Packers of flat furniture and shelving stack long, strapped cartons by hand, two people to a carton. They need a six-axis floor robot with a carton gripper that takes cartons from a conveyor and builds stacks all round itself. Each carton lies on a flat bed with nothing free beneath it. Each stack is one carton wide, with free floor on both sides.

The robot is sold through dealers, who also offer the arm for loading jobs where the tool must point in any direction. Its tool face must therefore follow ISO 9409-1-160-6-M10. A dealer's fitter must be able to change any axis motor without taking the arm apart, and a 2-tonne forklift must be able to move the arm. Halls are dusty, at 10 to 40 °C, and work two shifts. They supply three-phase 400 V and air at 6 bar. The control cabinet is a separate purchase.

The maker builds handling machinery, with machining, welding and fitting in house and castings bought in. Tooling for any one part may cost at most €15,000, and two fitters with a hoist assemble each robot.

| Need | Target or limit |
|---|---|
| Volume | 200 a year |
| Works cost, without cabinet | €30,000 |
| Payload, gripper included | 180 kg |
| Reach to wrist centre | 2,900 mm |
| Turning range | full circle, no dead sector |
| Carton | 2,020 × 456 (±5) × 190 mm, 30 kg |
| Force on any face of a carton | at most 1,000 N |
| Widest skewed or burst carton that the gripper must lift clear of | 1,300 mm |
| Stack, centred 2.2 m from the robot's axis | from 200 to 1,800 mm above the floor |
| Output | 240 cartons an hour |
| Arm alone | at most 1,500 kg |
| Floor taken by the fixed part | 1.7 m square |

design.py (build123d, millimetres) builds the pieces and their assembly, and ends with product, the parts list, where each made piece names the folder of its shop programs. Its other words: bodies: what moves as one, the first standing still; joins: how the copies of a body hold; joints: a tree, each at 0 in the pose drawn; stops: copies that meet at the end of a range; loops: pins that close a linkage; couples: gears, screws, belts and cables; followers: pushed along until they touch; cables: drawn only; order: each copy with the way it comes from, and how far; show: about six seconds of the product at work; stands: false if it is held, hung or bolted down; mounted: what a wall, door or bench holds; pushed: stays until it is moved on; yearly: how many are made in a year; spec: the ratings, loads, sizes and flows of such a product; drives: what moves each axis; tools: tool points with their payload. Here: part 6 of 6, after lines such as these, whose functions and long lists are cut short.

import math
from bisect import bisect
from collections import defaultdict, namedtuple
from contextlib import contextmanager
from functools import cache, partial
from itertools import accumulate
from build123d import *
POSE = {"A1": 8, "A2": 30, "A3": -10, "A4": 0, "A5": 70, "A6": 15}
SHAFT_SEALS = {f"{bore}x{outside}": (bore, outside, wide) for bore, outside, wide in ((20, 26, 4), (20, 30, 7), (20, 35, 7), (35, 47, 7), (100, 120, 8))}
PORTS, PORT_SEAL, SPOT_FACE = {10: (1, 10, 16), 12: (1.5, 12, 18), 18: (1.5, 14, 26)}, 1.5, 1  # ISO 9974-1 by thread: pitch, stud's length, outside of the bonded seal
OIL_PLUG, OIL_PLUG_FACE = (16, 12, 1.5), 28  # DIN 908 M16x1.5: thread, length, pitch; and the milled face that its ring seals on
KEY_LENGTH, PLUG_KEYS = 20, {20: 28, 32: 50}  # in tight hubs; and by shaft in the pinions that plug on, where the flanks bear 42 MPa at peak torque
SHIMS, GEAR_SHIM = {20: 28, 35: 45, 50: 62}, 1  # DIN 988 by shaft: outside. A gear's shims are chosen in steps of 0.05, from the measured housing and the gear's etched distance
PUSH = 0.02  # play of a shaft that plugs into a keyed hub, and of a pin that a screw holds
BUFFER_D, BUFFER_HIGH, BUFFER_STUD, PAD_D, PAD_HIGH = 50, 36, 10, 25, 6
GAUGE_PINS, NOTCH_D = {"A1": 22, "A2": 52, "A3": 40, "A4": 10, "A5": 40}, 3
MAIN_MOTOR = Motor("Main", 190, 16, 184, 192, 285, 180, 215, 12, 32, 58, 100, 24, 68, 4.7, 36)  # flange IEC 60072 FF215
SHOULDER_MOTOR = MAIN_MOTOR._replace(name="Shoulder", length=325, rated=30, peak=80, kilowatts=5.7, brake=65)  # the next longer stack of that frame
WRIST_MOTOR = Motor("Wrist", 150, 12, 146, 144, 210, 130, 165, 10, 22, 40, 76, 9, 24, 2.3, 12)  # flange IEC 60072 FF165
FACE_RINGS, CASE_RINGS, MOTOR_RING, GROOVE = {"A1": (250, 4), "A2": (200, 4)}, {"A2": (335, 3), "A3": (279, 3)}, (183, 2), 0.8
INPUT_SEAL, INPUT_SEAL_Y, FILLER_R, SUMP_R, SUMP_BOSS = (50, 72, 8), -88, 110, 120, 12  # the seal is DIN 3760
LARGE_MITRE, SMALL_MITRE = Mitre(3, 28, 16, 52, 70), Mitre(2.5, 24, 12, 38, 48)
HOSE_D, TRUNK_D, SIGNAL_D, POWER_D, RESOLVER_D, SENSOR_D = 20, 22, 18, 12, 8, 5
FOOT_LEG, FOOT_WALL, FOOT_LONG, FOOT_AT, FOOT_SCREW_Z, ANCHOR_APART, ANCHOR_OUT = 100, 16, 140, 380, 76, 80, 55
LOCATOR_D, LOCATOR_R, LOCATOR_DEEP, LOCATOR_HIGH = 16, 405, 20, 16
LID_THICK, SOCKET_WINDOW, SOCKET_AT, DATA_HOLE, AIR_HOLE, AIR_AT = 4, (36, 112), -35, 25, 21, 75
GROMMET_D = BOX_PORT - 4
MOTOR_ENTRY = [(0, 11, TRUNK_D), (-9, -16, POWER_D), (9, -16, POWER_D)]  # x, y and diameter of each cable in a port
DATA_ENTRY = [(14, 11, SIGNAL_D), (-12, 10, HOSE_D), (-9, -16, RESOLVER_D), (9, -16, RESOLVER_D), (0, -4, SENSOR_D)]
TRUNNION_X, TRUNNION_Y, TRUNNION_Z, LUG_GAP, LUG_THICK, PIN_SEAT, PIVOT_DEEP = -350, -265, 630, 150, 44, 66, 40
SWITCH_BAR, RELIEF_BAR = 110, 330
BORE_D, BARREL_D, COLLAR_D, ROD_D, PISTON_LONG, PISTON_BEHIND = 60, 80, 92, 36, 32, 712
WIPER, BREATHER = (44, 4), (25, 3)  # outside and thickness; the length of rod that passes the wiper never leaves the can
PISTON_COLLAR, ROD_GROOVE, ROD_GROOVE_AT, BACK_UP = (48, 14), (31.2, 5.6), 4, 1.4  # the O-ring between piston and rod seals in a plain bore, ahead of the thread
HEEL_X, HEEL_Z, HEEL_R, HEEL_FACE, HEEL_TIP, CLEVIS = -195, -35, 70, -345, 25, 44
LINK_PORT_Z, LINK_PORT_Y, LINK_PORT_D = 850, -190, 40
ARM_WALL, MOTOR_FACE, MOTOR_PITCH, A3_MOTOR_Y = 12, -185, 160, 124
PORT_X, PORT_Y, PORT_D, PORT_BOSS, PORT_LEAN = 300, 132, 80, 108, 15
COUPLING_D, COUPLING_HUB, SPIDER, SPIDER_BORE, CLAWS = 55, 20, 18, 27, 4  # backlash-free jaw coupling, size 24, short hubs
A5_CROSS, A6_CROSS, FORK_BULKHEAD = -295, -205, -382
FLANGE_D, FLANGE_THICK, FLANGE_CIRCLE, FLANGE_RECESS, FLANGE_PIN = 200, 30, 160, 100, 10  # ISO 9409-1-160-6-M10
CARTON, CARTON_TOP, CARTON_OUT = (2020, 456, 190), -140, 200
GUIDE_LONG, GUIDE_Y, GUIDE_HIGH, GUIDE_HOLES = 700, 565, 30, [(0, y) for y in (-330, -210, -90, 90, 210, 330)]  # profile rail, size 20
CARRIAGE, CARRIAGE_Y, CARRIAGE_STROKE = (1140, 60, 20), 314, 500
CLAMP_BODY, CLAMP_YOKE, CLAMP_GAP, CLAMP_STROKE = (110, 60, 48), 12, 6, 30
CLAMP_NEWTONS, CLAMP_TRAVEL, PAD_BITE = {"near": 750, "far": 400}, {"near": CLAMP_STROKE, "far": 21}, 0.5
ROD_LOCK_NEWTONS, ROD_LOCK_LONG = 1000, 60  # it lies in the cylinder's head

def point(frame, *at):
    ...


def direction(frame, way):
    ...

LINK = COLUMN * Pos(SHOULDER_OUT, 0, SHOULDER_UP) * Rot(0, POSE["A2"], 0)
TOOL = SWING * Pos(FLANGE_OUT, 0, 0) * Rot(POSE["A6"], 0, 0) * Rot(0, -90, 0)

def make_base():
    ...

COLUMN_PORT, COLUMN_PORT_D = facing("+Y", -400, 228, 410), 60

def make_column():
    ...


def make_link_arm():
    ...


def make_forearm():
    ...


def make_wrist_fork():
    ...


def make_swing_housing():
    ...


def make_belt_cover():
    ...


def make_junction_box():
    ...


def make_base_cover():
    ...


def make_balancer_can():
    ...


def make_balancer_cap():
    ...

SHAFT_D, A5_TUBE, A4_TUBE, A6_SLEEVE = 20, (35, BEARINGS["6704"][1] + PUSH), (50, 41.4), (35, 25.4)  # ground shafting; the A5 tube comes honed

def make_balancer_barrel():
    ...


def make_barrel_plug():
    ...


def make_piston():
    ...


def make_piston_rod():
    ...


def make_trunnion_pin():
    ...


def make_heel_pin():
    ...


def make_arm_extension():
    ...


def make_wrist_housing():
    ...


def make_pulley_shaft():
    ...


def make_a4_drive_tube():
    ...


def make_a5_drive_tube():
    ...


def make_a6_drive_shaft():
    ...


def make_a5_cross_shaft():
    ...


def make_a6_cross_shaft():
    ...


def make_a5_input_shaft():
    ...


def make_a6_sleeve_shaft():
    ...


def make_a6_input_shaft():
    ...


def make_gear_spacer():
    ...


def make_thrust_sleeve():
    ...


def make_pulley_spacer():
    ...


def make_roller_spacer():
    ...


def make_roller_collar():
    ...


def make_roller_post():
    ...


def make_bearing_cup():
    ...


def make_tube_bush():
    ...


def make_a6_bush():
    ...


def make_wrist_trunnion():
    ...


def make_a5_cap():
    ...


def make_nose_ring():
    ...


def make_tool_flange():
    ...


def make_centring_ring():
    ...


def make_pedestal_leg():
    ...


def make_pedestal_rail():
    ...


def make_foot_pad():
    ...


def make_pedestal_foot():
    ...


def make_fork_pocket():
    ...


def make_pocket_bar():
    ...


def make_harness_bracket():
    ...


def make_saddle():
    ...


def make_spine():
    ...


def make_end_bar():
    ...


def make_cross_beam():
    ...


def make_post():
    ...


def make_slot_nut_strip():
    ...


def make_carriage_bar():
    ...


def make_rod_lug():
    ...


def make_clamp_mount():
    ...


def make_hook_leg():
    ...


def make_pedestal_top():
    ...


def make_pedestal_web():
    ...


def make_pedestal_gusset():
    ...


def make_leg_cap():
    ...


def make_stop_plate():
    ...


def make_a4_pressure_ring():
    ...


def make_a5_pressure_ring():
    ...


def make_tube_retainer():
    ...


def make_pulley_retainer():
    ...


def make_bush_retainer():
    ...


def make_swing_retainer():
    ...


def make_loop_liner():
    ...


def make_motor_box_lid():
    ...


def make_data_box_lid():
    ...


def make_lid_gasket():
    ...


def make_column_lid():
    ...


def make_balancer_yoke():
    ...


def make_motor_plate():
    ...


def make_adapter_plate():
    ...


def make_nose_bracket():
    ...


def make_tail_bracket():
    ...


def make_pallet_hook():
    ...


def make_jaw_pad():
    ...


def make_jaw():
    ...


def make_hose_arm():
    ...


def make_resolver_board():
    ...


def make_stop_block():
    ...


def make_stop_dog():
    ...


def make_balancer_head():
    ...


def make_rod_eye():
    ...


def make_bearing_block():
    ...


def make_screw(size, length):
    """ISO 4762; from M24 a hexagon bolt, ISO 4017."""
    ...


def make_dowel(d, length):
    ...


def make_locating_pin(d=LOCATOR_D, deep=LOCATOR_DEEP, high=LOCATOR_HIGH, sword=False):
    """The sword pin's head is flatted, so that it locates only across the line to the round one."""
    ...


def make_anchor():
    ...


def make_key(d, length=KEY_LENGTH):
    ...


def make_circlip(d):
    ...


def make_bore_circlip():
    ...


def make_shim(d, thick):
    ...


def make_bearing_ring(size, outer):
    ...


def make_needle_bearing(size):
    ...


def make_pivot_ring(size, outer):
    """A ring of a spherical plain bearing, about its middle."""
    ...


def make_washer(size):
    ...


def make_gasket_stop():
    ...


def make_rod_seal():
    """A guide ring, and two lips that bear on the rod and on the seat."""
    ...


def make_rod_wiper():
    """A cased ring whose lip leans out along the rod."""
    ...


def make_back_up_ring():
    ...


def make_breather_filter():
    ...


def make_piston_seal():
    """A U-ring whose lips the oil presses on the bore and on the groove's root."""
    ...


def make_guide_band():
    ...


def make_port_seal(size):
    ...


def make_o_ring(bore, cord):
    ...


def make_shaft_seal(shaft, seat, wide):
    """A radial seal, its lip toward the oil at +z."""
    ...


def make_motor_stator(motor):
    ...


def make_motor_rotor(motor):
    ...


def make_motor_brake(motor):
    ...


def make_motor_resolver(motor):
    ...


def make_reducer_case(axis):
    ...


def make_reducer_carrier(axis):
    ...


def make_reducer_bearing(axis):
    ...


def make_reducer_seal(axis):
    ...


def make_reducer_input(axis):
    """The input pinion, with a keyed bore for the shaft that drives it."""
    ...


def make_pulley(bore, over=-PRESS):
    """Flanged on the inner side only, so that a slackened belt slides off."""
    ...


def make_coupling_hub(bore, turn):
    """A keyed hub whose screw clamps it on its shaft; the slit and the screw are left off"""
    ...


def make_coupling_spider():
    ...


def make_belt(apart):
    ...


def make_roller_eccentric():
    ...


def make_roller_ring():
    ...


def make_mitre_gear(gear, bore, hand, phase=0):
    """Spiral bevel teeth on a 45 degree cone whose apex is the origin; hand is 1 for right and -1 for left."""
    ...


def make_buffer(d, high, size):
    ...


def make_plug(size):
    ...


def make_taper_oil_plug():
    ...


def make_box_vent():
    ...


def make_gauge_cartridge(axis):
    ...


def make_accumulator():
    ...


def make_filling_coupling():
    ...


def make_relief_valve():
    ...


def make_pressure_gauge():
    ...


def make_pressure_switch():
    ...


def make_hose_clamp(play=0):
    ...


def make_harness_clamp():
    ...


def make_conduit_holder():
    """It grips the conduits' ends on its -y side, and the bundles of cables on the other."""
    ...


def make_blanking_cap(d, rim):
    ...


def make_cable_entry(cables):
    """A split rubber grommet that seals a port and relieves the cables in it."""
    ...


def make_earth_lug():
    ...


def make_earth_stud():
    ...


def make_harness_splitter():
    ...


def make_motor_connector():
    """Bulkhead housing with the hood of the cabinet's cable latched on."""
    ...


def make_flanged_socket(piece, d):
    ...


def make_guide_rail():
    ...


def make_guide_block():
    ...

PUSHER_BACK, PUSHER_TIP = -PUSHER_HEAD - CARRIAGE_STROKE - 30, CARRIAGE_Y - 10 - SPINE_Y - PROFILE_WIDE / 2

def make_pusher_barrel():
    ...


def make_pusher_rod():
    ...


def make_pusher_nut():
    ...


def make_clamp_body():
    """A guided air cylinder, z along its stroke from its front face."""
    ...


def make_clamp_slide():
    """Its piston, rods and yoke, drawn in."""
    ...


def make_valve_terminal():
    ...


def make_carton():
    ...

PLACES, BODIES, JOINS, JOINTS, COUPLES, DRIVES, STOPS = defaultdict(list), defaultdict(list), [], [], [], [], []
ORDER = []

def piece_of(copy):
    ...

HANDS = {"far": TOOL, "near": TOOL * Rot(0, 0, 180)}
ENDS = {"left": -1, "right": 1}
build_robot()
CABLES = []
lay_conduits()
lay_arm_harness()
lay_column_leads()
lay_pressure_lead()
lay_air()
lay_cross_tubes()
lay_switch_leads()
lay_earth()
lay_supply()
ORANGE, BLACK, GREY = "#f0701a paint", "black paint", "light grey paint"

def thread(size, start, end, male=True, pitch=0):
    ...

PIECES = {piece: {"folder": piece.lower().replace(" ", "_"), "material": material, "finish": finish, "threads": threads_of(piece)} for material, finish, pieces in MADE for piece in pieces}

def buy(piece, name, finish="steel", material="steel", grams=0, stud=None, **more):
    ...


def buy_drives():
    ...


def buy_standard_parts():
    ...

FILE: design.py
def buy_fittings():
    buy("Floor anchor", "bonded anchor bolt M16 with nut and washer", "zinc steel", stud=(16, FOOT_WALL))
    buy("Rod seal", "hydraulic rod seal with guide ring 36 x 46 x 20, 400 bar", "black rubber", "rubber NBR")
    buy("Rod wiper", "metal-cased rod wiper 36 x 44 x 4/7", "black rubber", "rubber NBR")
    buy("Back-up ring", f"scarf-cut back-up ring {ROD_GROOVE[0]} x {ROD_D} x {BACK_UP}", "white plastic", "PTFE", flexible=True)
    buy("Breather filter", f"sintered bronze filter disc {BREATHER[0]} x {BREATHER[1]}, 20 micron", "brass", "sintered bronze")
    buy("Piston seal", "hydraulic piston seal, polyurethane U-ring with back-up ring, 60 x 50 x 7.3, 400 bar", "blue plastic", "TPU")
    buy("Guide band", "piston guide strip 5.4 x 1.5, bronze-filled PTFE", "brown plastic", "PTFE", flexible=True)
    for piece, size, name, finish, grams in (
            ("Accumulator", 18, "diaphragm accumulator 0.75 l, 330 bar, nitrogen at 130 bar", BLACK, 4000),
            ("Pressure gauge", 12, "pressure gauge 50 mm, 400 bar", "steel", 150),
            ("Pressure switch", 12, f"pressure switch 24 V with M8 plug, opens under {SWITCH_BAR} bar, bears 600 bar", "zinc steel", 100),
            ("Relief valve", 18, f"sealed poppet safety valve, opens at {RELIEF_BAR} bar, 30 l/min", "zinc steel", 150),
            ("Filling coupling", 10, "hydraulic test and filling coupling with check valve, 630 bar", "zinc steel", 0)):
        pitch, length, outside = PORTS[size]
        buy(piece, f"{name}, stud M{size}x{pitch}", finish, grams=grams, stud=(size, length, pitch))
        buy(f"Port seal M{size}", f"bonded sealing washer for M{size}, {outside} x {PORT_SEAL}, steel with NBR lip", "zinc steel")
    buy("Locating pin", f"hardened locating pin {LOCATOR_D}, round", "blackened steel")
    buy("Sword pin", f"hardened locating pin {LOCATOR_D}, flatted", "blackened steel")
    buy("Small sword pin", "hardened locating pin 10, flatted", "blackened steel")
    buy("Block sword pin", "hardened locating pin 6, flatted", "blackened steel")
    buy("Oil plug", "magnetic screw plug DIN 908 M16x1.5 with sealing ring", "zinc steel", stud=OIL_PLUG)
    buy("Taper oil plug", "hexagon plug DIN 909 M16x1.5, taper thread with sealant", "zinc steel", stud=OIL_PLUG)
    buy("Fixture plug", "screw plug M8 with seal", "zinc steel", stud=(8, 8))
    buy("Screw plug", "screw plug M10 with seal", "zinc steel", stud=(10, 10))
    buy("Box vent", "membrane vent on a stand pipe, stud M10", "black plastic", "PA6", stud=(10, 8))
    for axis, pin in GAUGE_PINS.items():
        buy(f"{axis} gauge cartridge", f"mastering gauge cartridge M10 with cap, pin {pin} long", ORANGE, stud=(10, 8))
    buy("Input seal", "radial shaft seal DIN 3760 A 50 x 72 x 8", "black rubber", "rubber NBR")
    buy("Buffer", f"polyurethane buffer {BUFFER_D} x {BUFFER_HIGH}, stud M{BUFFER_STUD}", "black rubber", "rubber", stud=(BUFFER_STUD, BUFFER_STUD))
    buy("Wrist buffer", f"polyurethane buffer {PAD_D} x {PAD_HIGH}, stud M6", "black rubber", "rubber", stud=(6, 6))
    buy("Hose guide", "split conduit holder 21, stud M8", "black plastic", "PA6", stud=(8, 10))
    buy("Hose clamp", f"split hose clamp with ribbed bore {HOSE_D}, stud M8", "black plastic", "PA6", stud=(8, 10))
    buy("Harness clamp", f"split cable clamp with ribbed bores {HOSE_D}, {TRUNK_D} and {SIGNAL_D}, stud M8", "dark grey plastic", "PA6", stud=(8, 10))
    buy("Conduit holder", "split holder for corrugated conduits NW 48 and NW 29, with strain relief for the cables", "black plastic", "PA6")
    for piece, d in (("Link arm cap", LINK_PORT_D), ("Column cap", COLUMN_PORT_D), ("Forearm cap", PORT_D)):
        buy(piece, f"ribbed blanking plug {d}", "black plastic", "LDPE")
    for piece, cables in (("Motor cable entry", MOTOR_ENTRY), ("Data cable entry", DATA_ENTRY)):
        buy(piece, f"split cable grommet {GROMMET_D} for {len(cables)} cables", "black rubber", "rubber")
    buy("Earth lug", "angled ring terminal M6 for 10 mm2", "copper", "copper")
    buy("Earth stud", "earthing stud M8 with ring terminal and nut", "zinc steel", stud=(8, 10))
    buy("Harness splitter", "moulded breakout of the cable harness, 2 to 8 leads", "black plastic", "PA6", 250)
    buy("Motor connector", "heavy-duty connector size 24 B, 6 x 3 poles 500 V 40 A, 12 brake poles and earth, with hood", "grey paint", "aluminium", 900)
    buy("Data connector", "flanged M23 connector, 17 poles, with plug", "chrome", "brass", 180)
    buy("Air inlet", "flanged bulkhead coupling for air 6 bar, with a 5-pole insert for 24 V and the field bus", "chrome", "brass", 160)
    for piece, grams in (("Guide rail", 1550), ("Guide block", 300)):
        buy(piece, f"profile rail guide size 20, {GUIDE_LONG} long, with two blocks", grams=grams)
    name = f"round air cylinder, bore 40, stroke {CARRIAGE_STROKE}, 6 bar, with reed switches and a spring-applied rod lock of {ROD_LOCK_NEWTONS} N"
    buy("Carriage cylinder", name, "aluminium", "aluminium", 1650, threads=[thread(30, [0, 0, 0], [0, 0, 30], pitch=2)])
    buy("Carriage cylinder rod", name, "chrome", grams=1200, threads=[thread(12, [0, 0, PUSHER_TIP], [0, 0, PUSHER_TIP + 20])])
    buy("Cylinder nut", "mounting nut M30x2", "zinc steel", threads=[thread(30, [0, 0, 0], [0, 0, 10], False, 2)])
    name = f"guided air cylinder, bore 40, stroke {CLAMP_STROKE}, 6 bar, with reed switches"
    buy("Clamp cylinder", name, "aluminium", "aluminium", 750)
    buy("Clamp slide", name, grams=550)
    buy("Valve terminal", "valve terminal, four 5/2 solenoid valves 24 V 1 W, with regulator, check valves, field bus node and 12 inputs", "grey plastic", "aluminium", 1100)
    buy("Carton", "strapped carton of flat-pack goods", "#c99b62 paint", "card", 30000, prop=True)


buy_drives()
buy_standard_parts()
buy_fittings()


def reach(a1, a2, a3, a6=0):
    """A move that keeps the carton level."""
    return {"A1": a1, "A2": a2, "A3": a3, "A4": 0, "A5": -a2 - a3, "A6": a6}


def jaws(opened):
    return {f"{hand} {end} jaw": -CLAMP_TRAVEL[hand] * opened for hand in HANDS for end in ENDS}


def carriages(out):
    return {f"{hand} carriage": out for hand in HANDS}


if __name__ == "__main__":
    assembly = Compound(children=[
        *[place * make_pedestal_leg() for place in PLACES["Pedestal leg"]],  # Pedestal leg
        *[place * make_leg_cap() for place in PLACES["Leg cap"]],  # Leg cap
        *[place * make_pedestal_rail() for place in PLACES["Pedestal rail"]],  # Pedestal rail
        *[place * make_pedestal_gusset() for place in PLACES["Pedestal gusset"]],  # Pedestal gusset
        *[place * make_pedestal_web() for place in PLACES["Pedestal web"]],  # Pedestal web
        *[place * make_foot_pad() for place in PLACES["Foot pad"]],  # Foot pad
        *[place * make_pedestal_foot() for place in PLACES["Pedestal foot"]],  # Pedestal foot
        *[place * make_screw(16, 35) for place in PLACES["Screw M16x35 with thread lock"]],  # Screw M16x35 with thread lock
        PLACES["Pedestal top"][0] * make_pedestal_top(),  # Pedestal top-1
        *[place * make_anchor() for place in PLACES["Floor anchor"]],  # Floor anchor
        PLACES["Locating pin"][0] * make_locating_pin(),  # Locating pin-1
        PLACES["Sword pin"][0] * make_locating_pin(sword=True),  # Sword pin-1
        PLACES["Base"][0] * make_base(),  # Base-1
        *[place * make_washer(24) for place in PLACES["Washer M24"]],  # Washer M24
        *[place * make_screw(24, 80) for place in PLACES["Screw M24x80"]],  # Screw M24x80
        *[place * make_loop_liner() for place in PLACES["Loop liner"]],  # Loop liner
        *[place * make_conduit_holder() for place in PLACES["Conduit holder"]],  # Conduit holder
        *[place * make_screw(6, 20) for place in PLACES["Screw M6x20 with nylon patch"]],  # Screw M6x20 with nylon patch
        *[place * make_junction_box() for place in PLACES["Junction box"]],  # Junction box
        *[place * make_screw(6, 16) for place in PLACES["Screw M6x16 with thread lock"]],  # Screw M6x16 with thread lock
        PLACES["Motor cable entry"][0] * make_cable_entry(MOTOR_ENTRY),  # Motor cable entry-1
        *[place * make_earth_lug() for place in PLACES["Earth lug"]],  # Earth lug
        *[place * make_plug(10) for place in PLACES["Screw plug"]],  # Screw plug
        PLACES["Box vent"][0] * make_box_vent(),  # Box vent-1
        *[place * make_lid_gasket() for place in PLACES["Lid gasket"]],  # Lid gasket
        *[place * make_gasket_stop() for place in PLACES["Gasket stop"]],  # Gasket stop
        PLACES["Motor box lid"][0] * make_motor_box_lid(),  # Motor box lid-1
        PLACES["Motor connector"][0] * make_motor_connector(),  # Motor connector-1
        *[place * make_screw(4, 10) for place in PLACES["Screw M4x10"]],  # Screw M4x10
        PLACES["Data cable entry"][0] * make_cable_entry(DATA_ENTRY),  # Data cable entry-1
        PLACES["Resolver board"][0] * make_resolver_board(),  # Resolver board-1
        *[place * make_screw(3, 8) for place in PLACES["Screw M3x8 with thread lock"]],  # Screw M3x8 with thread lock
        PLACES["Data box lid"][0] * make_data_box_lid(),  # Data box lid-1
        PLACES["Data connector"][0] * make_flanged_socket("Data connector", DATA_HOLE),  # Data connector-1
        PLACES["Air inlet"][0] * make_flanged_socket("Air inlet", AIR_HOLE),  # Air inlet-1
        PLACES["A1 reducer case"][0] * make_reducer_case("A1"),  # A1 reducer case-1
        PLACES["A1 reducer carrier"][0] * make_reducer_carrier("A1"),  # A1 reducer carrier-1
        PLACES["A1 reducer input"][0] * make_reducer_input("A1"),  # A1 reducer input-1
        *[place * make_reducer_bearing("A1") for place in PLACES["A1 main bearing"]],  # A1 main bearing
        PLACES["A1 shaft seal"][0] * make_reducer_seal("A1"),  # A1 shaft seal-1
        PLACES["A1 face seal"][0] * make_o_ring(*FACE_RINGS["A1"]),  # A1 face seal-1
        *[place * make_screw(16, 65) for place in PLACES["Screw M16x65"]],  # Screw M16x65
        *[place * make_plug(16) for place in PLACES["Oil plug"]],  # Oil plug
        *[place * make_taper_oil_plug() for place in PLACES["Taper oil plug"]],  # Taper oil plug
        PLACES["Stop block"][0] * make_stop_block(),  # Stop block-1
        *[place * make_stop_plate() for place in PLACES["Stop plate"]],  # Stop plate
        *[place * make_base_cover() for place in PLACES["Base cover"]],  # Base cover
        *[place * make_washer(6) for place in PLACES["Washer M6"]],  # Washer M6
        *[place * make_screw(6, 16) for place in PLACES["Screw M6x16 with nylon patch"]],  # Screw M6x16 with nylon patch
        PLACES["Column"][0] * make_column(),  # Column-1
        PLACES["Stop dog"][0] * make_stop_dog(),  # Stop dog-1
        *[place * make_screw(12, 40) for place in PLACES["Screw M12x40"]],  # Screw M12x40
        *[place * make_motor_stator(MAIN_MOTOR) for place in PLACES["Main motor stator"]],  # Main motor stator
        *[place * make_motor_brake(MAIN_MOTOR) for place in PLACES["Main motor brake"]],  # Main motor brake
        *[place * make_motor_resolver(MAIN_MOTOR) for place in PLACES["Main motor resolver"]],  # Main motor resolver
        *[place * make_motor_rotor(MAIN_MOTOR) for place in PLACES["Main motor rotor"]],  # Main motor rotor
        *[place * make_o_ring(*MOTOR_RING) for place in PLACES["Main motor seal"]],  # Main motor seal
        *[place * make_screw(12, 35) for place in PLACES["Screw M12x35"]],  # Screw M12x35
        PLACES["Link arm"][0] * make_link_arm(),  # Link arm-1
        PLACES["A2 reducer case"][0] * make_reducer_case("A2"),  # A2 reducer case-1
        PLACES["A2 reducer carrier"][0] * make_reducer_carrier("A2"),  # A2 reducer carrier-1
        PLACES["A2 reducer input"][0] * make_reducer_input("A2"),  # A2 reducer input-1
        *[place * make_reducer_bearing("A2") for place in PLACES["A2 main bearing"]],  # A2 main bearing
        PLACES["A2 shaft seal"][0] * make_reducer_seal("A2"),  # A2 shaft seal-1
        PLACES["A2 face seal"][0] * make_o_ring(*FACE_RINGS["A2"]),  # A2 face seal-1
        PLACES["A2 case seal"][0] * make_o_ring(*CASE_RINGS["A2"]),  # A2 case seal-1
        *[place * make_screw(12, 50) for place in PLACES["Screw M12x50"]],  # Screw M12x50
        PLACES["Shoulder motor stator"][0] * make_motor_stator(SHOULDER_MOTOR),  # Shoulder motor stator-1
        PLACES["Shoulder motor brake"][0] * make_motor_brake(SHOULDER_MOTOR),  # Shoulder motor brake-1
        PLACES["Shoulder motor resolver"][0] * make_motor_resolver(SHOULDER_MOTOR),  # Shoulder motor resolver-1
        PLACES["Shoulder motor rotor"][0] * make_motor_rotor(SHOULDER_MOTOR),  # Shoulder motor rotor-1
        PLACES["Shoulder motor seal"][0] * make_o_ring(*MOTOR_RING),  # Shoulder motor seal-1
        *[place * make_buffer(BUFFER_D, BUFFER_HIGH, BUFFER_STUD) for place in PLACES["Buffer"]],  # Buffer
        PLACES["A1 gauge cartridge"][0] * make_gauge_cartridge("A1"),  # A1 gauge cartridge-1
        PLACES["A2 gauge cartridge"][0] * make_gauge_cartridge("A2"),  # A2 gauge cartridge-1
        PLACES["Earth stud"][0] * make_earth_stud(),  # Earth stud-1
        PLACES["Harness bracket"][0] * make_harness_bracket(),  # Harness bracket-1
        PLACES["Link arm cap"][0] * make_blanking_cap(LINK_PORT_D, 50),  # Link arm cap-1
        *[place * make_pivot_ring("GE35", outer=True) for place in PLACES["Pivot bearing GE35 outer"]],  # Pivot bearing GE35 outer
        *[place * make_pivot_ring("GE35", outer=False) for place in PLACES["Pivot bearing GE35 inner"]],  # Pivot bearing GE35 inner
        PLACES["Balancer head"][0] * make_balancer_head(),  # Balancer head-1
        PLACES["Rod seal"][0] * make_rod_seal(),  # Rod seal-1
        PLACES["Rod wiper"][0] * make_rod_wiper(),  # Rod wiper-1
        PLACES["Piston rod"][0] * make_piston_rod(),  # Piston rod-1
        PLACES["Back-up ring"][0] * make_back_up_ring(),  # Back-up ring-1
        PLACES["Neck seal"][0] * make_o_ring(31, 3),  # Neck seal-1
        PLACES["Piston"][0] * make_piston(),  # Piston-1
        PLACES["Piston seal"][0] * make_piston_seal(),  # Piston seal-1
        *[place * make_guide_band() for place in PLACES["Guide band"]],  # Guide band
        PLACES["Balancer barrel"][0] * make_balancer_barrel(),  # Balancer barrel-1
        PLACES["Barrel seal"][0] * make_o_ring(71, 3),  # Barrel seal-1
        PLACES["Barrel plug"][0] * make_barrel_plug(),  # Barrel plug-1
        PLACES["Breather filter"][0] * make_breather_filter(),  # Breather filter-1
        PLACES["Balancer yoke"][0] * make_balancer_yoke(),  # Balancer yoke-1
        *[place * make_screw(12, 90) for place in PLACES["Screw M12x90"]],  # Screw M12x90
        PLACES["Relief valve"][0] * make_relief_valve(),  # Relief valve-1
        *[place * make_accumulator() for place in PLACES["Accumulator"]],  # Accumulator
        PLACES["Filling coupling"][0] * make_filling_coupling(),  # Filling coupling-1
        PLACES["Pressure gauge"][0] * make_pressure_gauge(),  # Pressure gauge-1
        PLACES["Pressure switch"][0] * make_pressure_switch(),  # Pressure switch-1
        *[place * make_port_seal(10) for place in PLACES["Port seal M10"]],  # Port seal M10
        *[place * make_port_seal(12) for place in PLACES["Port seal M12"]],  # Port seal M12
        *[place * make_port_seal(18) for place in PLACES["Port seal M18"]],  # Port seal M18
        PLACES["Balancer can"][0] * make_balancer_can(),  # Balancer can-1
        *[place * make_washer(5) for place in PLACES["Washer M5"]],  # Washer M5
        *[place * make_screw(5, 12) for place in PLACES["Screw M5x12 with nylon patch"]],  # Screw M5x12 with nylon patch
        PLACES["Balancer cap"][0] * make_balancer_cap(),  # Balancer cap-1
        PLACES["Rod eye"][0] * make_rod_eye(),  # Rod eye-1
        PLACES["Pivot bearing GE40 outer"][0] * make_pivot_ring("GE40", outer=True),  # Pivot bearing GE40 outer-1
        PLACES["Pivot bearing GE40 inner"][0] * make_pivot_ring("GE40", outer=False),  # Pivot bearing GE40 inner-1
        *[place * make_trunnion_pin() for place in PLACES["Trunnion pin"]],  # Trunnion pin
        *[place * make_screw(10, 130) for place in PLACES["Screw M10x130"]],  # Screw M10x130
        PLACES["Heel pin"][0] * make_heel_pin(),  # Heel pin-1
        *[place * make_fork_pocket() for place in PLACES["Fork pocket"]],  # Fork pocket
        *[place * make_pocket_bar() for place in PLACES["Pocket bar"]],  # Pocket bar
        *[place * make_screw(16, 45) for place in PLACES["Screw M16x45"]],  # Screw M16x45
        *[place * make_harness_clamp() for place in PLACES["Harness clamp"]],  # Harness clamp
        PLACES["Column cap"][0] * make_blanking_cap(COLUMN_PORT_D, 76),  # Column cap-1
        PLACES["Column lid"][0] * make_column_lid(),  # Column lid-1
        PLACES["Forearm"][0] * make_forearm(),  # Forearm-1
        PLACES["Input seal"][0] * make_shaft_seal(*INPUT_SEAL),  # Input seal-1
        *[place * make_plug(8) for place in PLACES["Fixture plug"]],  # Fixture plug
        PLACES["A3 reducer case"][0] * make_reducer_case("A3"),  # A3 reducer case-1
        PLACES["A3 reducer carrier"][0] * make_reducer_carrier("A3"),  # A3 reducer carrier-1
        PLACES["A3 reducer input"][0] * make_reducer_input("A3"),  # A3 reducer input-1
        *[place * make_reducer_bearing("A3") for place in PLACES["A3 main bearing"]],  # A3 main bearing
        PLACES["A3 shaft seal"][0] * make_reducer_seal("A3"),  # A3 shaft seal-1
        PLACES["A3 case seal"][0] * make_o_ring(*CASE_RINGS["A3"]),  # A3 case seal-1
        *[place * make_screw(16, 60) for place in PLACES["Screw M16x60"]],  # Screw M16x60
        PLACES["A3 gauge cartridge"][0] * make_gauge_cartridge("A3"),  # A3 gauge cartridge-1
        PLACES["Forearm cap"][0] * make_blanking_cap(PORT_D, 100),  # Forearm cap-1
        PLACES["Hose guide"][0] * make_hose_clamp(play=4),  # Hose guide-1
        *[place * make_hose_clamp() for place in PLACES["Hose clamp"]],  # Hose clamp
        PLACES["Harness splitter"][0] * make_harness_splitter(),  # Harness splitter-1
        *[place * make_screw(6, 20) for place in PLACES["Screw M6x20"]],  # Screw M6x20
        PLACES["Wrist fork"][0] * make_wrist_fork(),  # Wrist fork-1
        *[place * make_buffer(PAD_D, PAD_HIGH, 6) for place in PLACES["Wrist buffer"]],  # Wrist buffer
        PLACES["Tube bush"][0] * make_tube_bush(),  # Tube bush-1
        PLACES["Bush retainer"][0] * make_bush_retainer(),  # Bush retainer-1
        *[place * make_screw(5, 12) for place in PLACES["Screw M5x12 with thread lock"]],  # Screw M5x12 with thread lock
        *[place * make_shim(20, GEAR_SHIM) for place in PLACES["Shim ring 20x1"]],  # Shim ring 20x1
        *[place * make_shim(35, GEAR_SHIM) for place in PLACES["Shim ring 35x1"]],  # Shim ring 35x1
        PLACES["Bearing 6007 outer"][0] * make_bearing_ring("6007", outer=True),  # Bearing 6007 outer-1
        PLACES["Bearing 6007 inner"][0] * make_bearing_ring("6007", outer=False),  # Bearing 6007 inner-1
        PLACES["A5 drive tube"][0] * make_a5_drive_tube(),  # A5 drive tube-1
        *[place * make_key(A5_TUBE[0]) for place in PLACES["Key 8x5x20"]],  # Key 8x5x20
        *[place * make_mitre_gear(LARGE_MITRE, A5_TUBE[0], 1) for place in PLACES["Mitre gear m3 bore 35"]],  # Mitre gear m3 bore 35
        *[place * make_needle_bearing("HK2016") for place in PLACES["Needle bearing HK2016"]],  # Needle bearing HK2016
        PLACES["A6 drive shaft"][0] * make_a6_drive_shaft(),  # A6 drive shaft-1
        PLACES["Bearing cup"][0] * make_bearing_cup(),  # Bearing cup-1
        PLACES["Bore circlip 42"][0] * make_bore_circlip(),  # Bore circlip 42-1
        *[place * make_bearing_ring("6704", outer=True) for place in PLACES["Bearing 6704 outer"]],  # Bearing 6704 outer
        *[place * make_bearing_ring("6704", outer=False) for place in PLACES["Bearing 6704 inner"]],  # Bearing 6704 inner
        *[place * make_shaft_seal(*SHAFT_SEALS["20x26"]) for place in PLACES["Shaft seal 20x26"]],  # Shaft seal 20x26
        *[place * make_shaft_seal(*SHAFT_SEALS["20x30"]) for place in PLACES["Shaft seal 20x30"]],  # Shaft seal 20x30
        *[place * make_shaft_seal(*SHAFT_SEALS["20x35"]) for place in PLACES["Shaft seal 20x35"]],  # Shaft seal 20x35
        *[place * make_shaft_seal(*SHAFT_SEALS["35x47"]) for place in PLACES["Shaft seal 35x47"]],  # Shaft seal 35x47
        *[place * make_shaft_seal(*SHAFT_SEALS["100x120"]) for place in PLACES["Shaft seal 100x120"]],  # Shaft seal 100x120
        PLACES["Thrust sleeve"][0] * make_thrust_sleeve(),  # Thrust sleeve-1
        *[place * make_key(SHAFT_D) for place in PLACES["Key 6x6x20"]],  # Key 6x6x20
        *[place * make_key(SHAFT_D, PLUG_KEYS[SHAFT_D]) for place in PLACES["Key 6x6x28"]],  # Key 6x6x28
        PLACES["Mitre gear m2.5"][0] * make_mitre_gear(SMALL_MITRE, SHAFT_D, 1),  # Mitre gear m2.5-1
        PLACES["Mitre gear m2.5 left"][0] * make_mitre_gear(SMALL_MITRE, SHAFT_D, -1),  # Mitre gear m2.5 left-1
        *[place * make_dowel(6, 16) for place in PLACES["Dowel 6x16"]],  # Dowel 6x16
        PLACES["Bearing block"][0] * make_bearing_block(),  # Bearing block-1
        PLACES["Block sword pin"][0] * make_locating_pin(6, 8, 8, sword=True),  # Block sword pin-1
        *[place * make_bearing_ring("6004", outer=True) for place in PLACES["Bearing 6004 outer"]],  # Bearing 6004 outer
        *[place * make_bearing_ring("6004", outer=False) for place in PLACES["Bearing 6004 inner"]],  # Bearing 6004 inner
        PLACES["A5 cross shaft"][0] * make_a5_cross_shaft(),  # A5 cross shaft-1
        *[place * make_pulley_spacer() for place in PLACES["Pulley spacer"]],  # Pulley spacer
        *[place * make_mitre_gear(LARGE_MITRE, SHAFT_D, -1, 0.5) for place in PLACES["Mitre gear m3 bore 20"]],  # Mitre gear m3 bore 20
        PLACES["A6 cross shaft"][0] * make_a6_cross_shaft(),  # A6 cross shaft-1
        PLACES["Gear spacer"][0] * make_gear_spacer(),  # Gear spacer-1
        PLACES["Swing housing"][0] * make_swing_housing(),  # Swing housing-1
        PLACES["Bearing 6820 outer"][0] * make_bearing_ring("6820", outer=True),  # Bearing 6820 outer-1
        PLACES["Bearing 6820 inner"][0] * make_bearing_ring("6820", outer=False),  # Bearing 6820 inner-1
        PLACES["Swing retainer"][0] * make_swing_retainer(),  # Swing retainer-1
        *[place * make_screw(4, 12) for place in PLACES["Screw M4x12 with thread lock"]],  # Screw M4x12 with thread lock
        PLACES["A6 bush"][0] * make_a6_bush(),  # A6 bush-1
        PLACES["A6 input shaft"][0] * make_a6_input_shaft(),  # A6 input shaft-1
        *[place * make_circlip(20) for place in PLACES["Circlip 20"]],  # Circlip 20
        PLACES["A6 reducer case"][0] * make_reducer_case("A6"),  # A6 reducer case-1
        PLACES["A6 reducer carrier"][0] * make_reducer_carrier("A6"),  # A6 reducer carrier-1
        PLACES["A6 reducer input"][0] * make_reducer_input("A6"),  # A6 reducer input-1
        *[place * make_reducer_bearing("A6") for place in PLACES["A6 main bearing"]],  # A6 main bearing
        PLACES["A6 shaft seal"][0] * make_reducer_seal("A6"),  # A6 shaft seal-1
        PLACES["Nose ring"][0] * make_nose_ring(),  # Nose ring-1
        *[place * make_screw(8, 40) for place in PLACES["Screw M8x40"]],  # Screw M8x40
        PLACES["Tool flange"][0] * make_tool_flange(),  # Tool flange-1
        *[place * make_screw(8, 35) for place in PLACES["Screw M8x35"]],  # Screw M8x35

        PLACES["Wrist trunnion"][0] * make_wrist_trunnion(),  # Wrist trunnion-1
        *[place * make_bearing_ring("6907", outer=True) for place in PLACES["Bearing 6907 outer"]],  # Bearing 6907 outer
        *[place * make_bearing_ring("6907", outer=False) for place in PLACES["Bearing 6907 inner"]],  # Bearing 6907 inner
        PLACES["A6 sleeve shaft"][0] * make_a6_sleeve_shaft(),  # A6 sleeve shaft-1
        PLACES["A5 input shaft"][0] * make_a5_input_shaft(),  # A5 input shaft-1
        PLACES["A5 reducer case"][0] * make_reducer_case("A5"),  # A5 reducer case-1
        PLACES["A5 reducer carrier"][0] * make_reducer_carrier("A5"),  # A5 reducer carrier-1
        PLACES["A5 reducer input"][0] * make_reducer_input("A5"),  # A5 reducer input-1
        *[place * make_reducer_bearing("A5") for place in PLACES["A5 main bearing"]],  # A5 main bearing
        PLACES["A5 shaft seal"][0] * make_reducer_seal("A5"),  # A5 shaft seal-1
        *[place * make_screw(12, 100) for place in PLACES["Screw M12x100"]],  # Screw M12x100
        PLACES["A5 cap"][0] * make_a5_cap(),  # A5 cap-1
        PLACES["A5 pressure ring"][0] * make_a5_pressure_ring(),  # A5 pressure ring-1
        *[place * make_screw(8, 65) for place in PLACES["Screw M8x65"]],  # Screw M8x65
        PLACES["A5 gauge cartridge"][0] * make_gauge_cartridge("A5"),  # A5 gauge cartridge-1
        *[place * make_screw(8, 16) for place in PLACES["Screw M8x16"]],  # Screw M8x16
        *[place * make_pulley(20) for place in PLACES["Pulley bore 20"]],  # Pulley bore 20
        *[place * make_pulley(35) for place in PLACES["Pulley bore 35"]],  # Pulley bore 35
        *[place * make_circlip(35) for place in PLACES["Circlip 35"]],  # Circlip 35
        PLACES["Circlip 50"][0] * make_circlip(50),  # Circlip 50-1
        PLACES["Belt 5M 650"][0] * make_belt(-A6_CROSS),  # Belt 5M 650-1
        PLACES["Roller spacer"][0] * make_roller_spacer(),  # Roller spacer-1
        *[place * make_roller_eccentric() for place in PLACES["Roller eccentric"]],  # Roller eccentric
        *[place * make_roller_ring() for place in PLACES["Roller ring"]],  # Roller ring
        PLACES["Screw M6x35"][0] * make_screw(6, 35),  # Screw M6x35-1
        PLACES["Belt 5M 840"][0] * make_belt(-A5_CROSS),  # Belt 5M 840-1
        PLACES["Roller collar"][0] * make_roller_collar(),  # Roller collar-1
        *[place * make_roller_post() for place in PLACES["Roller post"]],  # Roller post
        PLACES["Screw M6x45"][0] * make_screw(6, 45),  # Screw M6x45-1
        PLACES["Belt cover"][0] * make_belt_cover(),  # Belt cover-1
        *[place * make_screw(6, 25) for place in PLACES["Screw M6x25"]],  # Screw M6x25
        PLACES["A4 reducer case"][0] * make_reducer_case("A4"),  # A4 reducer case-1
        PLACES["A4 reducer carrier"][0] * make_reducer_carrier("A4"),  # A4 reducer carrier-1
        PLACES["A4 reducer input"][0] * make_reducer_input("A4"),  # A4 reducer input-1
        *[place * make_reducer_bearing("A4") for place in PLACES["A4 main bearing"]],  # A4 main bearing
        PLACES["A4 shaft seal"][0] * make_reducer_seal("A4"),  # A4 shaft seal-1
        PLACES["Wrist housing"][0] * make_wrist_housing(),  # Wrist housing-1
        PLACES["A4 pressure ring"][0] * make_a4_pressure_ring(),  # A4 pressure ring-1
        *[place * make_screw(10, 40) for place in PLACES["Screw M10x40"]],  # Screw M10x40
        *[place * make_screw(10, 35) for place in PLACES["Screw M10x35"]],  # Screw M10x35
        PLACES["A4 gauge cartridge"][0] * make_gauge_cartridge("A4"),  # A4 gauge cartridge-1
        PLACES["Arm extension"][0] * make_arm_extension(),  # Arm extension-1
        PLACES["A4 drive tube"][0] * make_a4_drive_tube(),  # A4 drive tube-1
        PLACES["Needle bearing HK3516"][0] * make_needle_bearing("HK3516"),  # Needle bearing HK3516-1
        PLACES["Bearing 6010 outer"][0] * make_bearing_ring("6010", outer=True),  # Bearing 6010 outer-1
        PLACES["Bearing 6010 inner"][0] * make_bearing_ring("6010", outer=False),  # Bearing 6010 inner-1
        PLACES["Pulley bore 50"][0] * make_pulley(50),  # Pulley bore 50-1
        PLACES["Push-on pulley"][0] * make_pulley(35, PUSH),  # Push-on pulley-1
        *[place * make_pulley_shaft() for place in PLACES["Pulley shaft"]],  # Pulley shaft
        PLACES["Tube retainer"][0] * make_tube_retainer(),  # Tube retainer-1
        *[place * make_pulley_retainer() for place in PLACES["Pulley retainer"]],  # Pulley retainer
        PLACES["Shim ring 50x2"][0] * make_shim(50, 2),  # Shim ring 50x2-1
        *[place * make_shim(20, 2) for place in PLACES["Shim ring 20x2"]],  # Shim ring 20x2
        *[place * make_coupling_hub(SHAFT_D, 180 / CLAWS) for place in PLACES["Shaft coupling hub"]],  # Shaft coupling hub
        *[place * make_coupling_hub(WRIST_MOTOR.shaft, 0) for place in PLACES["Motor coupling hub"]],  # Motor coupling hub
        *[place * make_coupling_spider() for place in PLACES["Coupling spider"]],  # Coupling spider
        *[place * make_belt(MOTOR_PITCH) for place in PLACES["Belt 5M 560"]],  # Belt 5M 560
        PLACES["Screw M6x30"][0] * make_screw(6, 30),  # Screw M6x30-1
        *[place * make_screw(6, 60) for place in PLACES["Screw M6x60"]],  # Screw M6x60
        PLACES["Motor plate"][0] * make_motor_plate(),  # Motor plate-1
        *[place * make_screw(8, 25) for place in PLACES["Screw M8x25 with thread lock"]],  # Screw M8x25 with thread lock
        *[place * make_motor_stator(WRIST_MOTOR) for place in PLACES["Wrist motor stator"]],  # Wrist motor stator
        *[place * make_motor_brake(WRIST_MOTOR) for place in PLACES["Wrist motor brake"]],  # Wrist motor brake
        *[place * make_motor_resolver(WRIST_MOTOR) for place in PLACES["Wrist motor resolver"]],  # Wrist motor resolver
        *[place * make_motor_rotor(WRIST_MOTOR) for place in PLACES["Wrist motor rotor"]],  # Wrist motor rotor
        *[place * make_screw(10, 30) for place in PLACES["Screw M10x30"]],  # Screw M10x30
        *[place * make_dowel(10, 20) for place in PLACES["Dowel 10x20"]],  # Dowel 10x20
        *[place * make_locating_pin(10, 10, 10, sword=True) for place in PLACES["Small sword pin"]],  # Small sword pin
        PLACES["Centring ring"][0] * make_centring_ring(),  # Centring ring-1
        PLACES["Adapter plate"][0] * make_adapter_plate(),  # Adapter plate-1
        *[place * make_spine() for place in PLACES["Spine"]],  # Spine
        *[place * make_screw(8, 80) for place in PLACES["Screw M8x80"]],  # Screw M8x80
        *[place * make_cross_beam() for place in PLACES["Cross beam"]],  # Cross beam
        *[place * make_screw(8, 50) for place in PLACES["Screw M8x50"]],  # Screw M8x50
        *[place * make_end_bar() for place in PLACES["End bar"]],  # End bar
        *[place * make_slot_nut_strip() for place in PLACES["Slot nut strip"]],  # Slot nut strip
        *[place * make_guide_rail() for place in PLACES["Guide rail"]],  # Guide rail
        *[place * make_guide_block() for place in PLACES["Guide block"]],  # Guide block
        *[place * make_screw(5, 20) for place in PLACES["Screw M5x20"]],  # Screw M5x20
        *[place * make_hook_leg() for place in PLACES["Hook leg"]],  # Hook leg
        *[place * make_pallet_hook() for place in PLACES["Pallet hook"]],  # Pallet hook
        PLACES["Valve terminal"][0] * make_valve_terminal(),  # Valve terminal-1
        PLACES["Hose arm"][0] * make_hose_arm(),  # Hose arm-1
        *[place * make_saddle() for place in PLACES["Saddle"]],  # Saddle
        *[place * make_carriage_bar() for place in PLACES["Carriage bar"]],  # Carriage bar
        *[place * make_screw(5, 25) for place in PLACES["Screw M5x25"]],  # Screw M5x25
        *[place * make_rod_lug() for place in PLACES["Rod lug"]],  # Rod lug
        *[place * make_nose_bracket() for place in PLACES["Nose bracket"]],  # Nose bracket
        *[place * make_tail_bracket() for place in PLACES["Tail bracket"]],  # Tail bracket
        *[place * make_pusher_barrel() for place in PLACES["Carriage cylinder"]],  # Carriage cylinder
        *[place * make_pusher_rod() for place in PLACES["Carriage cylinder rod"]],  # Carriage cylinder rod
        *[place * make_pusher_nut() for place in PLACES["Cylinder nut"]],  # Cylinder nut
        *[place * make_post() for place in PLACES["Post"]],  # Post
        *[place * make_clamp_mount() for place in PLACES["Clamp mount"]],  # Clamp mount
        *[place * make_clamp_body() for place in PLACES["Clamp cylinder"]],  # Clamp cylinder
        *[place * make_clamp_slide() for place in PLACES["Clamp slide"]],  # Clamp slide
        *[place * make_jaw() for place in PLACES["Jaw"]],  # Jaw
        *[place * make_jaw_pad() for place in PLACES["Jaw pad"]],  # Jaw pad
        PLACES["Carton"][0] * make_carton(),  # Carton-1
    ])

product = {
    "name": "Six-axis palletizing industrial robot arm, 180 kg, on a pedestal, with carton gripper",
    "yearly": 200,
    "pieces": PIECES,
    "bodies": dict(BODIES),
    "joins": JOINS,
    "joints": sorted(JOINTS, key=lambda j: j["name"] if j["name"] in POSE else "B"),
    "stops": STOPS,
    "loops": [{"between": ["balancer rod", "link arm"], "at": point(LINK, HEEL_X, TRUNNION_Y, HEEL_Z), "axis": direction(LINK, "+Y")}],
    "couples": sorted(COUPLES, key=lambda c: ["A", "input", "sleeve", "cross shaft", "tube"].index(c["drive"][3:] or "A")),
    "followers": [{"joint": "stop block", "between": [f"Stop plate-{k}", "Stop dog-1"], "pushed": True} for k in (1, 2)],
    # "rated" is what a drive holds without end; at full speed the motors give five eighths of it, and draw on their peak.
    # With 180 kg, gripper included, A3 holds 3,300 N m with the flange down, and 4,150 at most. A2 holds up to 10,400 less the counterbalance's 7,400,
    # and 4,900 at its worst angle; its brake holds 13,900, and so the loaded arm even with the counterbalance empty.
    # The A6 motor turns with A5 as well as with A4
    "drives": DRIVES,
    "tools": [{"on": "Tool flange-1", "at": point(TOOL), "payload_kg": 180}],  # the arm's rating, of which the gripper takes about half
    # Supply. The cabinet (3 x 400 V, 13.5 kVA) holds the six servo drives, the brake outputs and the two-channel stop circuit, whose buttons cut the drives.
    # - Motor rail, 3 x 0 to 400 V from each drive: 14 A (40 A peak, 4 mm2) for A1 and A3, 15 A (40 A peak, 4 mm2) for A2, 6 A (16 A peak, 1.5 mm2) for A4 to A6.
    # - Brake rail, 24 V 7 A from the cabinet: a pair in each motor lead. Both rails come in by the motor connector.
    # - Logic rail, 24 V 0.5 A, and the RS-422 link: by the data connector to J1 of the resolver board.
    # - Resolvers and winding sensors: A1 to J2 of the board, A2 to J3, A3 to A6 to J4.
    # - Pressure switch of the counterbalance: a lead of its own to two poles of the data connector, and so to a 24 V input of the cabinet that stops the drives.
    # - A1 and A2 have leads of their own; those of A3 to A6 run in two trunks through the link arm to the splitter on the forearm.
    # - Tool rail, 24 V 1 A, the cabinet's field bus, and air at 6 bar: by the air inlet and the hose, which holds an air line and the bus cable, to the valve terminal.
    #   Its bus node switches the four valves (carriages, rod locks, near clamps, far clamps) and reads the twelve reed switches, by one lead from each cylinder.
    # - Earth: the connectors to lugs on the base, and a core in every motor lead; the link arm, which bears no motor, has a lead of its own.
    # The hose is clamped on the fork and on the gripper's hose arm, and the bow between them pays out what A5 and A6 wind up; for A4 it slides through the forearm's guide.
    "cables": CABLES,
    "order": ORDER,
    "show": [
        {"move": reach(0, -14, -8), "seconds": 0.7},
        {"move": {**reach(-60, -22, 0, 30), "A4": 10}, "seconds": 1.0},
        {"move": reach(-125, -6, 8, 75), "seconds": 1.0},
        {"move": reach(-125, 34, 14, 75), "seconds": 1.0},
        {"move": jaws(True), "seconds": 0.3},
        {"move": {**reach(-125, 25.4, 18.1, 75), "carton": CARTON_OUT}, "seconds": 0.5},
        {"move": carriages(CARRIAGE_STROKE), "seconds": 1.0},
        {"move": carriages(0), "seconds": 1.0},
        {"move": {**reach(-125, 34, 14, 75), "carton": 0}, "seconds": 0.5},
        {"move": jaws(False), "seconds": 0.3},
        {"move": reach(-90, -6, 0, 50), "seconds": 0.9},
        {"move": reach(0, 0, 0), "seconds": 1.3},
    ],
    "stands": False,
    "mounted": [copy for copy in BODIES["base"] if piece_of(copy) in ("Pedestal foot", "Floor anchor")],
    # 1,278 kg for the arm; the pedestal (580 kg), the gripper (94 kg) and the carton (30 kg) are estimates.
    "spec": {"grams": 1982000, "volts": 400, "watts": 13500, "mates": [["Tool flange-1", f"PCD {FLANGE_CIRCLE}"]]},
}
